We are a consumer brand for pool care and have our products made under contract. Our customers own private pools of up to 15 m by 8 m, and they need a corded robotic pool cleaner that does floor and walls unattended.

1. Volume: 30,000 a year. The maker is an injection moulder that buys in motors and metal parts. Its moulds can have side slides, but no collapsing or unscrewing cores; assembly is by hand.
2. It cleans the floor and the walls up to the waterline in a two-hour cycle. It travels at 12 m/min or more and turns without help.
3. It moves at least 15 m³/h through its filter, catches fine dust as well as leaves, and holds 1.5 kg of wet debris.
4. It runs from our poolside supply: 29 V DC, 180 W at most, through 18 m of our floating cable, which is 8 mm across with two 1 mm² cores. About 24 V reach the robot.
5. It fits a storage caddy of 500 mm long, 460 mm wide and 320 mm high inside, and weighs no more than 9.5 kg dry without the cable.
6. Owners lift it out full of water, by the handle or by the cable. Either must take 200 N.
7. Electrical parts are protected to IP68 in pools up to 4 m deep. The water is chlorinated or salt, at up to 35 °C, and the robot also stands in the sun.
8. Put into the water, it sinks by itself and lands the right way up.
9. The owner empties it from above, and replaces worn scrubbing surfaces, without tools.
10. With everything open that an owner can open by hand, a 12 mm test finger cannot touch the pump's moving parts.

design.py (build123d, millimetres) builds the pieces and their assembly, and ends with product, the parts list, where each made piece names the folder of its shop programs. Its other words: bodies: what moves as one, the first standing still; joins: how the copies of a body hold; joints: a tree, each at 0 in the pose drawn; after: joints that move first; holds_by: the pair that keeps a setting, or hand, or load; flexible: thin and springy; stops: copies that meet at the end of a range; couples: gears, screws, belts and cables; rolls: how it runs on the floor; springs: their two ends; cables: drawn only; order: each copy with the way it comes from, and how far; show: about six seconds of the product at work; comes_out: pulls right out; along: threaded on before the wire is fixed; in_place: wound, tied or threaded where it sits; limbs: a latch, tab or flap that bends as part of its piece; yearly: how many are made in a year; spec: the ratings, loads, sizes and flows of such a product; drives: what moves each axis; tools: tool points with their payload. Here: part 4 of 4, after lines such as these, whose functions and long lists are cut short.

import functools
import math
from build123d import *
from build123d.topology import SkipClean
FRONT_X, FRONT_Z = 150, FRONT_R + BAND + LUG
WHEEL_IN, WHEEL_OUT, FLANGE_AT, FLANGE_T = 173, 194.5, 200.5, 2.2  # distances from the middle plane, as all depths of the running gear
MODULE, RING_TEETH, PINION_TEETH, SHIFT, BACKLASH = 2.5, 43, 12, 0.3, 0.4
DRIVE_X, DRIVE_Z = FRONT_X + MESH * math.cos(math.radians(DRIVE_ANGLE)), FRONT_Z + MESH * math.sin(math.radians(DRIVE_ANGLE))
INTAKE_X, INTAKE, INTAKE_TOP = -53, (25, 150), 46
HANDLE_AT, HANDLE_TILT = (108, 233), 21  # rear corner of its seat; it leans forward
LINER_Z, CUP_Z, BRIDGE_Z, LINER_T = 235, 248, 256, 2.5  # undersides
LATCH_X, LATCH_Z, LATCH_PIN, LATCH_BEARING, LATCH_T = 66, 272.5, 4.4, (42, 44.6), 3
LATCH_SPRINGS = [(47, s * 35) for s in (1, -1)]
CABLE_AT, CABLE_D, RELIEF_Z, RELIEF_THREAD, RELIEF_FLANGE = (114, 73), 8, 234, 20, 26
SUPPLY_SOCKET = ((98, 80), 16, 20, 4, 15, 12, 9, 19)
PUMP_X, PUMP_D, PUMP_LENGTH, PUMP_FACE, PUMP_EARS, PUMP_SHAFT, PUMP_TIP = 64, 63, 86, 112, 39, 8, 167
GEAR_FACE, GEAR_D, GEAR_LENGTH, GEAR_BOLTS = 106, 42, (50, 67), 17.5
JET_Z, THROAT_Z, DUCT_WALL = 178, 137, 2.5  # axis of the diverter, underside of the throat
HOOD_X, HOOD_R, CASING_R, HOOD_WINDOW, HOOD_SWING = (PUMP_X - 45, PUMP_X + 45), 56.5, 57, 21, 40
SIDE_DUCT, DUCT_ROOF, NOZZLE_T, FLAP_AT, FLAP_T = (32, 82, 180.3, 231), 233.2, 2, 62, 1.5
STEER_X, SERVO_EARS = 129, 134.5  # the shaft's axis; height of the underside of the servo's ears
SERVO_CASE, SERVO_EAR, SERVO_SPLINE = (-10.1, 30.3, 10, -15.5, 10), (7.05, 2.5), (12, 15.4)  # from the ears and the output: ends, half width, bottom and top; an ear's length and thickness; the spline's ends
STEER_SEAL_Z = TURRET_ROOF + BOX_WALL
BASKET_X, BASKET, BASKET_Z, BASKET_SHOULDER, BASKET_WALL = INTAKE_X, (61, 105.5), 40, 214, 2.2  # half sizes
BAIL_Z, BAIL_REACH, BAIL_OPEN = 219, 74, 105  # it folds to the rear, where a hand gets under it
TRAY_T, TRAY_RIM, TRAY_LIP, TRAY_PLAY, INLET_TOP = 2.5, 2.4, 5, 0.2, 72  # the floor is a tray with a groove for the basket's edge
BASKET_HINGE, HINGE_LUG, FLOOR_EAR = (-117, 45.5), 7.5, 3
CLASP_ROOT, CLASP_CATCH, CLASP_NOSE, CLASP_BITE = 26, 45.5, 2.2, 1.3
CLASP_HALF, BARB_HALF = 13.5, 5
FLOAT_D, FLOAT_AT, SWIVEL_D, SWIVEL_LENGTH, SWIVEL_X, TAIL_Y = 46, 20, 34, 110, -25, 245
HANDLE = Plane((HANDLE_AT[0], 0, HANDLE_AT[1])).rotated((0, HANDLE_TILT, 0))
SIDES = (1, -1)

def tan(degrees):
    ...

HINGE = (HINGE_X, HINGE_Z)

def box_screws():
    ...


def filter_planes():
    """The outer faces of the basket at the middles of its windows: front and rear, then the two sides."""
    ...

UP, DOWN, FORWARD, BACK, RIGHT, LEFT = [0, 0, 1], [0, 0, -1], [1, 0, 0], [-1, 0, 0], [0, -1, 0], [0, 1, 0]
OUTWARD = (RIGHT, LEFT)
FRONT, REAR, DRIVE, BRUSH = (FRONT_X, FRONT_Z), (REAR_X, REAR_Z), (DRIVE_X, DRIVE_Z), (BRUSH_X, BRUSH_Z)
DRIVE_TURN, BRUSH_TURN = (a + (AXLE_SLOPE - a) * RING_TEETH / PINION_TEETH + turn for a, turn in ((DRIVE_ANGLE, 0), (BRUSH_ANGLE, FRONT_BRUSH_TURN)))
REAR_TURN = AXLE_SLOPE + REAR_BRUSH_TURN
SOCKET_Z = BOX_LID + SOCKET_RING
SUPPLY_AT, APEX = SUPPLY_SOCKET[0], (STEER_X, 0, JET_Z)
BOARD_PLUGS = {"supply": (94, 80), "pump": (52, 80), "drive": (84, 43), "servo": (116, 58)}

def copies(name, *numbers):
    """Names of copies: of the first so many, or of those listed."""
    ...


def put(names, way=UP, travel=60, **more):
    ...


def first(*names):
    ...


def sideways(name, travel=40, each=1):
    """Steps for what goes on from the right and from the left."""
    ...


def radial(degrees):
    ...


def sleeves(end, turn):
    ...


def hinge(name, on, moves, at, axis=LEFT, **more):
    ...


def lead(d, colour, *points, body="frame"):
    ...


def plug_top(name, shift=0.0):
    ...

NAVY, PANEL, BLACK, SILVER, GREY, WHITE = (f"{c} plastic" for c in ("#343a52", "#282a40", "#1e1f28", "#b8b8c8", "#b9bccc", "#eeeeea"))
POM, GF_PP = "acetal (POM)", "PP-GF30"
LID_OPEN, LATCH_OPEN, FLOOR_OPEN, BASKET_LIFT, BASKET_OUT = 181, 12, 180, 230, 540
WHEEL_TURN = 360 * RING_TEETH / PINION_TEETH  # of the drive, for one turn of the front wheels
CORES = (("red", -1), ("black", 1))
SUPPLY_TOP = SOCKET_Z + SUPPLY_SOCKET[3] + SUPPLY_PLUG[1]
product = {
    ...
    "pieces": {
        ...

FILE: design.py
        "Cable float": {"bought": "cable ball float 46", "material": "PP", "finish": "#2a62d0 plastic", "grams": 12},
        **{name: {"bought": "in-line cable swivel, slip ring 2 x 10 A, IP68", "material": POM, "finish": WHITE, "grams": 45} for name in ("Swivel housing", "Swivel rotor")},
    },
    "bodies": {
        "frame": ["Chassis-1"],
        "drive shaft": ["Gearmotor shaft-1", "Output shaft-1", "Shaft pin-1", "Bearing inner ring-1", "Pinion-1", "Pinion screw-1"],
        "right wheel": ["Front wheel-1", "Front flange-1"],
        "left wheel": ["Front wheel-2", "Front flange-2"],
        "rear axle": ["Rear brush tube-1", *(c for name in ("Rear brush sleeve", "Rear adapter", "Rear wheel", "Rear flange", "Rear wheel screw") for c in copies(name, 2))],
        "front brush": ["Front brush tube-1", *copies("Front brush sleeve", 2), "Brush drive plug-1", "Brush plug-1", "Pinion-2", "Brush gear screw-1"],
        "impeller": ["Pump rotor-1", "Slinger-1", "Impeller-1", "Impeller screw-1"],
        "steering shaft": ["Servo output-1", "Steering shaft-1", "Mitre gear-1", "Steering screw-1"],
        "diverter": ["Diverter-1", "Mitre gear-2", "Diverter screw-1"],
        "lid": ["Lid-1", "Grille-1", "Lid liner-1", *copies("Liner screw", 8), *copies("Latch spring", 2)],
        "latch": ["Latch-1"],
        "basket": ["Basket-1", *(c for name in ("Bail pin", "Floor pin", "Long filter frame", "Short filter frame", "Long pleats", "Short pleats") for c in copies(name, 2))],
        "basket floor": ["Basket floor-1", "Inlet flap-1"],
        "bail": ["Bail-1"],
        "swivel": ["Swivel rotor-1"],
    },
    "joins": [
        ["Suction skirt-1", "Chassis-1", "snap"], ["Drain flap-1", "Chassis-1", "snap"], ["Inlet flap-1", "Basket floor-1", "snap"],
        *([spring, "Chassis-1", "press"] for spring in copies("Floor spring", 4)),
        *([f"{a}-{n}", b.replace("#", str(n)), how] for n in (1, 2) for a, b, how in (
            ("Side panel", "Chassis-1", "snap"), ("Front flange", "Front wheel-#", "weld"), ("Rear flange", "Rear wheel-#", "weld"),
            ("Drive seal", "Motor box-1", "press"), ("Rear bush", "Chassis-1", "press"), ("Rear adapter", "Rear brush tube-1", "press"), ("Brush bush", "Brush holder-#", "press"),
            ("Jet flap", "Manifold-1", "snap"), ("Nozzle", "Manifold-1", "glue"), ("Hinge pin", "Trim-1", "press"), ("Floor pin", "Basket-1", "press"), ("Bail pin", "Basket-1", "press"),
            ("Long pleats", "Long filter frame-#", "glue"), ("Short pleats", "Short filter frame-#", "glue"), ("Long filter frame", "Basket-1", "snap"), ("Short filter frame", "Basket-1", "snap"))),
        [*copies("Rear brush sleeve", 2), "snap"], [*copies("Front brush sleeve", 2), "snap"],
        ["Brush drive plug-1", "Front brush tube-1", "press"], ["Brush plug-1", "Front brush tube-1", "press"],
        ["Bearing inner ring-1", "Output shaft-1", "press"], ["Shaft pin-1", "Output shaft-1", "press"], ["Slinger-1", "Pump rotor-1", "press"],
        ["Inner pump seal-1", "Motor cover-1", "press"], ["Pump seal-1", "Motor cover-1", "press"], ["Drive bush-1", "Chassis-1", "press"],
        ["Steering shaft-1", "Servo output-1", "press"], ["Steering seal-1", "Motor cover-1", "press"], ["Nose float-1", "Motor cover-1", "press"],
        ["Nose window-1", "Nose-1", "glue"], ["Right louvre-1", "Nose-1", "snap"], ["Left louvre-1", "Nose-1", "snap"],
    ],
    "joints": [
        hinge("drive", "frame", "drive shaft", DRIVE),
        hinge("right wheel", "frame", "right wheel", (FRONT_X, -WHEEL_IN, FRONT_Z)),
        hinge("rear axle", "frame", "rear axle", REAR),
        hinge("left wheel", "frame", "left wheel", (FRONT_X, WHEEL_IN, FRONT_Z)),
        hinge("front brush", "frame", "front brush", BRUSH),
        hinge("impeller", "frame", "impeller", (PUMP_X, 0, PUMP_TIP), UP),
        hinge("steering", "frame", "steering shaft", (STEER_X, 0, STEER_SEAL_Z), UP, range=[-HOOD_SWING, HOOD_SWING]),
        hinge("diverter", "frame", "diverter", (PUMP_X, 0, JET_Z), FORWARD),
        # The latch holds the lid shut
        hinge("lid", "frame", "lid", HINGE, RIGHT, range=[0, LID_OPEN], after={"latch": LATCH_OPEN}, holds_by="hand"),
        hinge("latch", "lid", "latch", (LATCH_X, LATCH_Z), RIGHT, range=[0, LATCH_OPEN]),
        {"name": "basket", "type": "slide", "on": "frame", "moves": "basket", "at": [BASKET_X, 0, BAIL_Z], "axis": UP, "range": [0, BASKET_LIFT], "after": {"latch": LATCH_OPEN, "lid": LID_OPEN}, "comes_out": True, "holds_by": "hand"},
        hinge("bail", "basket", "bail", (BASKET_X, BAIL_Z), LEFT, range=[0, BAIL_OPEN], after={"latch": LATCH_OPEN, "lid": LID_OPEN}),
        hinge("basket floor", "basket", "basket floor", BASKET_HINGE, range=[0, FLOOR_OPEN], after={"latch": LATCH_OPEN, "lid": LID_OPEN, "basket": BASKET_OUT, "clasp": 5}, holds_by=["Basket floor-1", "Basket-1"]),
        hinge("swivel", "frame", "swivel", (SWIVEL_X - SWIVEL_LENGTH / 2, TAIL_Y, SWIVEL_D / 2), FORWARD),
    ],
    "stops": [
        {"joint": "lid", "at": LID_OPEN, "between": ["Lid-1", "Trim-1"]},
        {"joint": "basket floor", "at": FLOOR_OPEN, "between": ["Basket floor-1", "Basket-1"]},
        {"joint": "latch", "at": 0, "between": ["Latch-1", "Lid-1"]},
        {"joint": "latch", "at": LATCH_OPEN, "between": ["Latch-1", "Lid liner-1"]},
        *({"joint": "bail", "at": at, "between": ["Bail-1", "Basket-1"]} for at in (0, BAIL_OPEN)),
    ],
    "limbs": [
        {"name": "clasp", "of": "Basket floor-1", "box": [[BASKET_X + BASKET[0] + 0.5, -CLASP_HALF - 0.5, CLASP_ROOT + 0.5], [BASKET_X + BASKET[0] + 8, CLASP_HALF + 0.5, CLASP_CATCH + 6]], "at": [BASKET_X + BASKET[0] + CLASP_NOSE + 1.3, 0, CLASP_ROOT], "axis": LEFT, "range": [0, 5]},
        {"name": "inlet flap", "of": "Inlet flap-1", "box": [[INTAKE_X - 7, -82, INLET_TOP - 0.5], [INTAKE_X + 19, 82, INLET_TOP + 2]], "at": [INTAKE_X - 7, 0, INLET_TOP + FLAP_T / 2], "axis": RIGHT, "range": [0, 70]},
        *({"name": f"jet flap {n}", "of": f"Jet flap-{n}", "box": [[-26, -54, -1], [26, -5, 3]], "at": [PUMP_X, -s * (FLAP_AT + FLAP_T / 2), DUCT_ROOF - 5], "axis": [-s, 0, 0], "range": [0, 80]} for n, s in enumerate(SIDES, 1)),
    ],
    "couples": [
        {"follows": "right wheel", "drive": "drive", "ratio": PINION_TEETH / RING_TEETH, "between": ["Front wheel-1", "Pinion-1"]},
        {"follows": "front brush", "drive": "right wheel", "ratio": RING_TEETH / PINION_TEETH, "between": ["Pinion-2", "Front wheel-1"]},
        {"follows": "rear axle", "drive": "right wheel", "between": ["Rear wheel-1", "Front wheel-1"], "belt": "Track-1"},
        {"follows": "left wheel", "drive": "rear axle", "between": ["Front wheel-2", "Rear wheel-2"], "belt": "Track-2"},
        {"follows": "diverter", "drive": "steering", "ratio": -1, "between": ["Mitre gear-2", "Mitre gear-1"]},
    ],
    "rolls": {"along": FORWARD, "wheels": [["right wheel", "Front wheel-1"], ["left wheel", "Front wheel-2"]], "driven_by": "right wheel"},
    "springs": [{"copy": f"Latch spring-{n + 1}", "from": ["lid", [*at, BRIDGE_Z + LINER_T]], "to": ["latch", [*at, LATCH_Z - LATCH_T / 2]]} for n, at in enumerate(LATCH_SPRINGS)],
    "drives": [
        {"joint": "drive", "by": ["Gearmotor-1", "Gearmotor shaft-1"], "rated": 2.5, "peak": 3.5, "speed": 720},
        {"joint": "impeller", "by": ["Pump motor-1", "Pump rotor-1"], "rated": 0.32, "peak": 0.38, "speed": 18000},
        {"joint": "steering", "by": ["Servo-1", "Servo output-1"], "rated": 0.35, "peak": 1, "speed": 300},
    ],
    "tools": [{"on": "Basket floor-1", "at": [BASKET_X, 0, 100], "payload_kg": 1.5}],
    # Supply: 29 V, 180 W, 6.2 A from the poolside unit (left out; its button is the stop, and its own limit guards the cable). 18 m of cable and the swivel take 4 to 5 V: 24 V at the M12 socket and J1.
    # Running: pump 4.9 A + gearmotor 1 A + servo and controller 0.25 A = 6.15 A at most. The controller measures both motors and throttles the pump to keep the sum there (to 4 A when the gearmotor takes its full 1.9 A), or when its own sensor passes 70 C.
    # 5 V, 1.5 A from the step-down converter on the board, for the servo; 3.3 V, 50 mA from its regulator, for the controller and for the gyro and accelerometer that tell walls and heading.
    # Pump motor, 24 V, 4.9 A for the impeller's 0.3 N m, 6 A to start with the drive off: 7 A fuse, low-side MOSFET with shunt and freewheel diode, J2, two 1 mm2 leads.
    # Gearmotor, 24 V, 1.9 A, limited to 2.7 A: 3 A fuse, DRV8874 bridge, J3, two 0.5 mm2 leads. No brake and no encoder: the bridge's current and fault outputs tell the controller of obstacles.
    # Steering servo, dry in the box, 5 V, 1 A: resettable fuse, pulse from the controller, J4, its own three-core lead.
    # The board's four plugs all differ. The leads from the cover are looped, so that they are plugged with the cover held beside the box.
    "cables": [
        lead(CABLE_D, "#2a62d0", ((*SUPPLY_AT, SUPPLY_TOP), UP), ((100, 110, 199), LEFT), ((105, 139, 170), DOWN), ((111, 107, 140), RIGHT), ((*CABLE_AT, 171), UP), ((*CABLE_AT, RELIEF_Z - 10), UP), ((*CABLE_AT, RELIEF_Z + 18), UP),
             ((CABLE_AT[0] - 12, CABLE_AT[1] + 62, 300), LEFT), ((CABLE_AT[0] - 20, TAIL_Y - 8, 150), DOWN),
             ((FLOAT_AT + FLOAT_D / 2, TAIL_Y, FLOAT_D / 2), BACK), ((FLOAT_AT - FLOAT_D / 2, TAIL_Y, FLOAT_D / 2), BACK), ((SWIVEL_X - 11.5, TAIL_Y, SWIVEL_D / 2), BACK)),
        lead(CABLE_D, "#2a62d0", ((SWIVEL_X - SWIVEL_LENGTH + 11.5, TAIL_Y, SWIVEL_D / 2), BACK), ((SWIVEL_X - SWIVEL_LENGTH - 30, TAIL_Y, SWIVEL_D / 2), BACK), body="swivel"),
        *(lead(2.4, colour, ((SUPPLY_AT[0], SUPPLY_AT[1] + 1.5 * s, SOCKET_Z - SUPPLY_SOCKET[4]), DOWN), ((109, 80 + 1.5 * s, 98), FORWARD), ((126, 83 + 1.5 * s, 98), FORWARD), ((137 + 1.5 * s, 72, 100), RIGHT), ((126, 61 - 1.5 * s, 103), BACK),
               ((82, 59 - 1.5 * s, 103), BACK), ((71 - 1.5 * s, 70, 103), LEFT), ((82, 81 + 1.5 * s, 103), FORWARD), (plug_top("supply", 2 * s), DOWN)) for colour, s in CORES),
        *(lead(2.4, colour, ((PUMP_X - 14 + 2 * s, 27.5, 104), LEFT), ((39 + 1.5 * s, 60, 103), LEFT), ((39 + 1.5 * s, 76, 106), LEFT), ((52, 89 - 1.5 * s, 110), FORWARD), ((70, 89 - 1.5 * s, 112), FORWARD), ((81 - 1.5 * s, 78, 112), RIGHT),
               ((70, 67 + 1.5 * s, 110), BACK), (plug_top("pump", 4 * s), DOWN)) for colour, s in CORES),
        *(lead(1.8, colour, ((DRIVE_X - 11 + 2 * s, sum(GEAR_LENGTH) - GEAR_FACE, DRIVE_Z + 8), LEFT), ((BOARD_PLUGS["drive"][0] + 2 * s + 10, 35, 106), (-0.7, 0.7, 0)), (plug_top("drive", 1.25 * s), DOWN)) for colour, s in CORES),
        lead(3, "black", ((STEER_X + 4, SERVO_CASE[1] - 4, SERVO_EARS + SERVO_CASE[3]), DOWN), ((133, 25, 105), DOWN), ((120, 21, 92), BACK), ((105, 33, 98), LEFT), ((109, 49, 103), (0.5, 0.85, 0)), (plug_top("servo"), DOWN)),
    ],
    "order": [
        {"group": "output shaft", "steps": [first("Output shaft-1"), put(["Bearing inner ring-1", "Bearing outer ring-1"], RIGHT)]},
        {"group": "gear drive", "steps": [first("Gearmotor-1", "Gearmotor shaft-1"), put("Motor bracket-1", RIGHT), put(copies("Gearmotor screw", 4), RIGHT), put("@output shaft", RIGHT), put("Shaft pin-1", radial(DRIVE_TURN + 90), 20)]},
        {"group": "servo", "steps": [first("Servo-1", "Servo output-1"), put("Steering shaft-1", UP, 20)]},
        {"group": "box cover", "steps": [first("Motor cover-1"), put("Supply socket ring-1"), put("Supply socket-1"), put("Supply socket nut-1", DOWN), put("@servo", DOWN), put(copies("Servo screw", 4), DOWN), put("Steering seal-1"),
                                         put("Inner pump seal-1"), put("Pump seal-1"), put(["Pump motor-1", "Pump rotor-1"], DOWN, 80), put(copies("Pump screw", 2), DOWN, 100), put("Slinger-1")]},
        {"group": "hood", "steps": [first("Diverter-1"), put("Mitre gear-2", FORWARD, 20), put("Diverter screw-1", FORWARD, 20)]},
        {"group": "motor unit", "steps": [  # the bearing centres the gearmotor before its bracket is screwed down; the box is shut and leak-tested before anything is plugged into it
            first("Motor box-1"), {"put": ["@gear drive"], "path": [[0, 62, 0], [0, 0, 70]]}, put(copies("Bracket screw", 2)), put("Drive seal-1", RIGHT), put("Drive seal-2", RIGHT),
            put("Board-1"), put(copies("Board screw", 4)), put("Box seal-1"), put("@box cover", UP, 110), put(copies("Box screw", len(box_screws()))), put("Pump throat-1"), put(copies("Throat screw", 4)),
            put("Impeller-1"), put("Impeller screw-1"), put("Mitre gear-1"), put("Steering screw-1"), put("@hood"), put("Manifold-1", UP, 90), put(copies("Manifold screw", 4), UP, 90), put(copies("Jet flap", 2), UP, 70), *sideways("Nozzle")]},
        {"group": "front brush", "steps": [first("Front brush tube-1"), *sleeves("Front", BRUSH_TURN), put("Brush drive plug-1", RIGHT), put("Brush plug-1", LEFT), *sideways("Brush bush", 60), *sideways("Brush holder", 60)]},
        {"group": "rear brush", "steps": [first("Rear brush tube-1"), *sleeves("Rear", REAR_TURN), *sideways("Rear adapter")]},
        *({"group": f"{name} {n}", "steps": [first(f"{name}-{n}"), put(f"{name.replace('wheel', 'flange')}-{n}", OUTWARD[n - 1])]} for name in ("Front wheel", "Rear wheel") for n in (1, 2)),
        *({"group": f"filter {k}", "steps": [first(f"{size} filter frame-{k % 2 + 1}"), put(f"{size} pleats-{k % 2 + 1}", list(-plane.z_dir), 20)]} for k, (size, plane) in enumerate(zip(("Long", "Long", "Short", "Short"), filter_planes()))),
        {"group": "tray", "steps": [first("Basket floor-1"), put("Inlet flap-1")]},
        {"group": "basket", "steps": [first("Basket-1"), *(put(f"@filter {k}", list(plane.z_dir), 20) for k, plane in enumerate(filter_planes())), put("Bail-1"), *sideways("Bail pin", 15),
                                      put("@tray", DOWN), *sideways("Floor pin", 15)]},
        {"group": "nose", "steps": [first("Nose-1"), put("Nose window-1", FORWARD), put("Handle-1", list(HANDLE.z_dir)), put(copies("Handle screw", 4), list(-HANDLE.z_dir), 30)]},
        {"group": "cover", "steps": [first("Top cover-1"), put("Strain relief-1"), put("Strain relief nut-1", DOWN)]},
        {"group": "lid", "steps": [first("Lid-1"), put("Grille-1"), put("Latch-1", DOWN), put(copies("Latch spring", 2), DOWN), put("Lid liner-1", DOWN), put(copies("Liner screw", 8), DOWN)]},
        first("Chassis-1"), put("Suction skirt-1", DOWN), put("Drain flap-1", DOWN, 100), put(copies("Floor spring", 4), UP, 220),
        *sideways("Side float"), *sideways("Pocket cover"), *sideways("Pocket screw", each=2),
        {"put": ["@motor unit"], "path": [[0, 26, 0], [0, 0, 220]]}, put("Drive bush-1", RIGHT), put(copies("Motor unit screw", 4), DOWN), put("Pinion-1", RIGHT), put("Pinion screw-1", RIGHT),
        put("Nose float-1", UP, 120), put("@nose", UP, 200), put(copies("Body screw", 3, 4, 5, 6), DOWN, 140), put("Trim-1", UP, 180), put(copies("Body screw", 2), DOWN, 140), *({"put": [f"Body screw-{n}"], "path": [[0, 0, -22], [0, y, 0]]} for n, y in ((7, 60), (8, -60))), put("Right louvre-1", RIGHT), put("Left louvre-1", LEFT),
        put("Supply plug-1", UP, 100), {"put": ["@cover"], "path": [[-14.5, 0, 14.5 * tan(HANDLE_TILT)], [0, 0, 12], [-30, 0, 20], [0, 0, 100]]}, put(copies("Cover screw", 4)),
        put("@front brush", DOWN, 100), *sideways("Holder screw", each=2), put("Pinion-2", RIGHT), put("Brush gear screw-1", RIGHT),
        put("@rear brush", DOWN, 100), *sideways("Rear bush"), *(put(f"@Rear wheel {n}", OUTWARD[n - 1]) for n in (1, 2)), *sideways("Rear wheel screw"),
        *sideways("Front bush"), *(put(f"@Front wheel {n}", OUTWARD[n - 1]) for n in (1, 2)), *sideways("Wheel disc"), *sideways("Front wheel screw"),
        {"put": copies("Track", 2), "in_place": "wound"},  # the endless tracks are stretched over the wheels' flanges
        *sideways("Side panel", 60), put("@basket", UP, 240),
        put("@lid", UP, 80, aside={"Latch-1": [3.5, 0, 0]}),  # the latch turns on its pins as its ramp rides over the edge
        *sideways("Hinge pin", 120), {"put": ["Cable float-1"], "in_place": "threaded"}, put(["Swivel housing-1", "Swivel rotor-1"]),
    ],
    "show": [
        {"move": {"drive": 0.75 * WHEEL_TURN, "impeller": 2160}, "seconds": 1.8, "steady": True},
        {"move": {"steering": HOOD_SWING, "impeller": 2880}, "seconds": 0.5},
        {"move": {"steering": -HOOD_SWING, "drive": 0, "impeller": 5040}, "seconds": 1.7},
        {"move": {"steering": 0, "latch": LATCH_OPEN}, "seconds": 0.4},
        {"move": {"lid": LID_OPEN}, "seconds": 1},
        {"move": {"bail": 90}, "seconds": 0.4},
        {"move": {"basket": BASKET_LIFT}, "seconds": 1},
    ],
    "spec": {"size": [445, None, 288], "grams": 8300, "volts": 24, "watts": 180, "ip": 68,
             "loads": [{"on": on, "newtons": 200, "way": UP} for on in ("Handle-1", "Strain relief-1")]},  # lifted out full of water, by the handle or by the cable
}
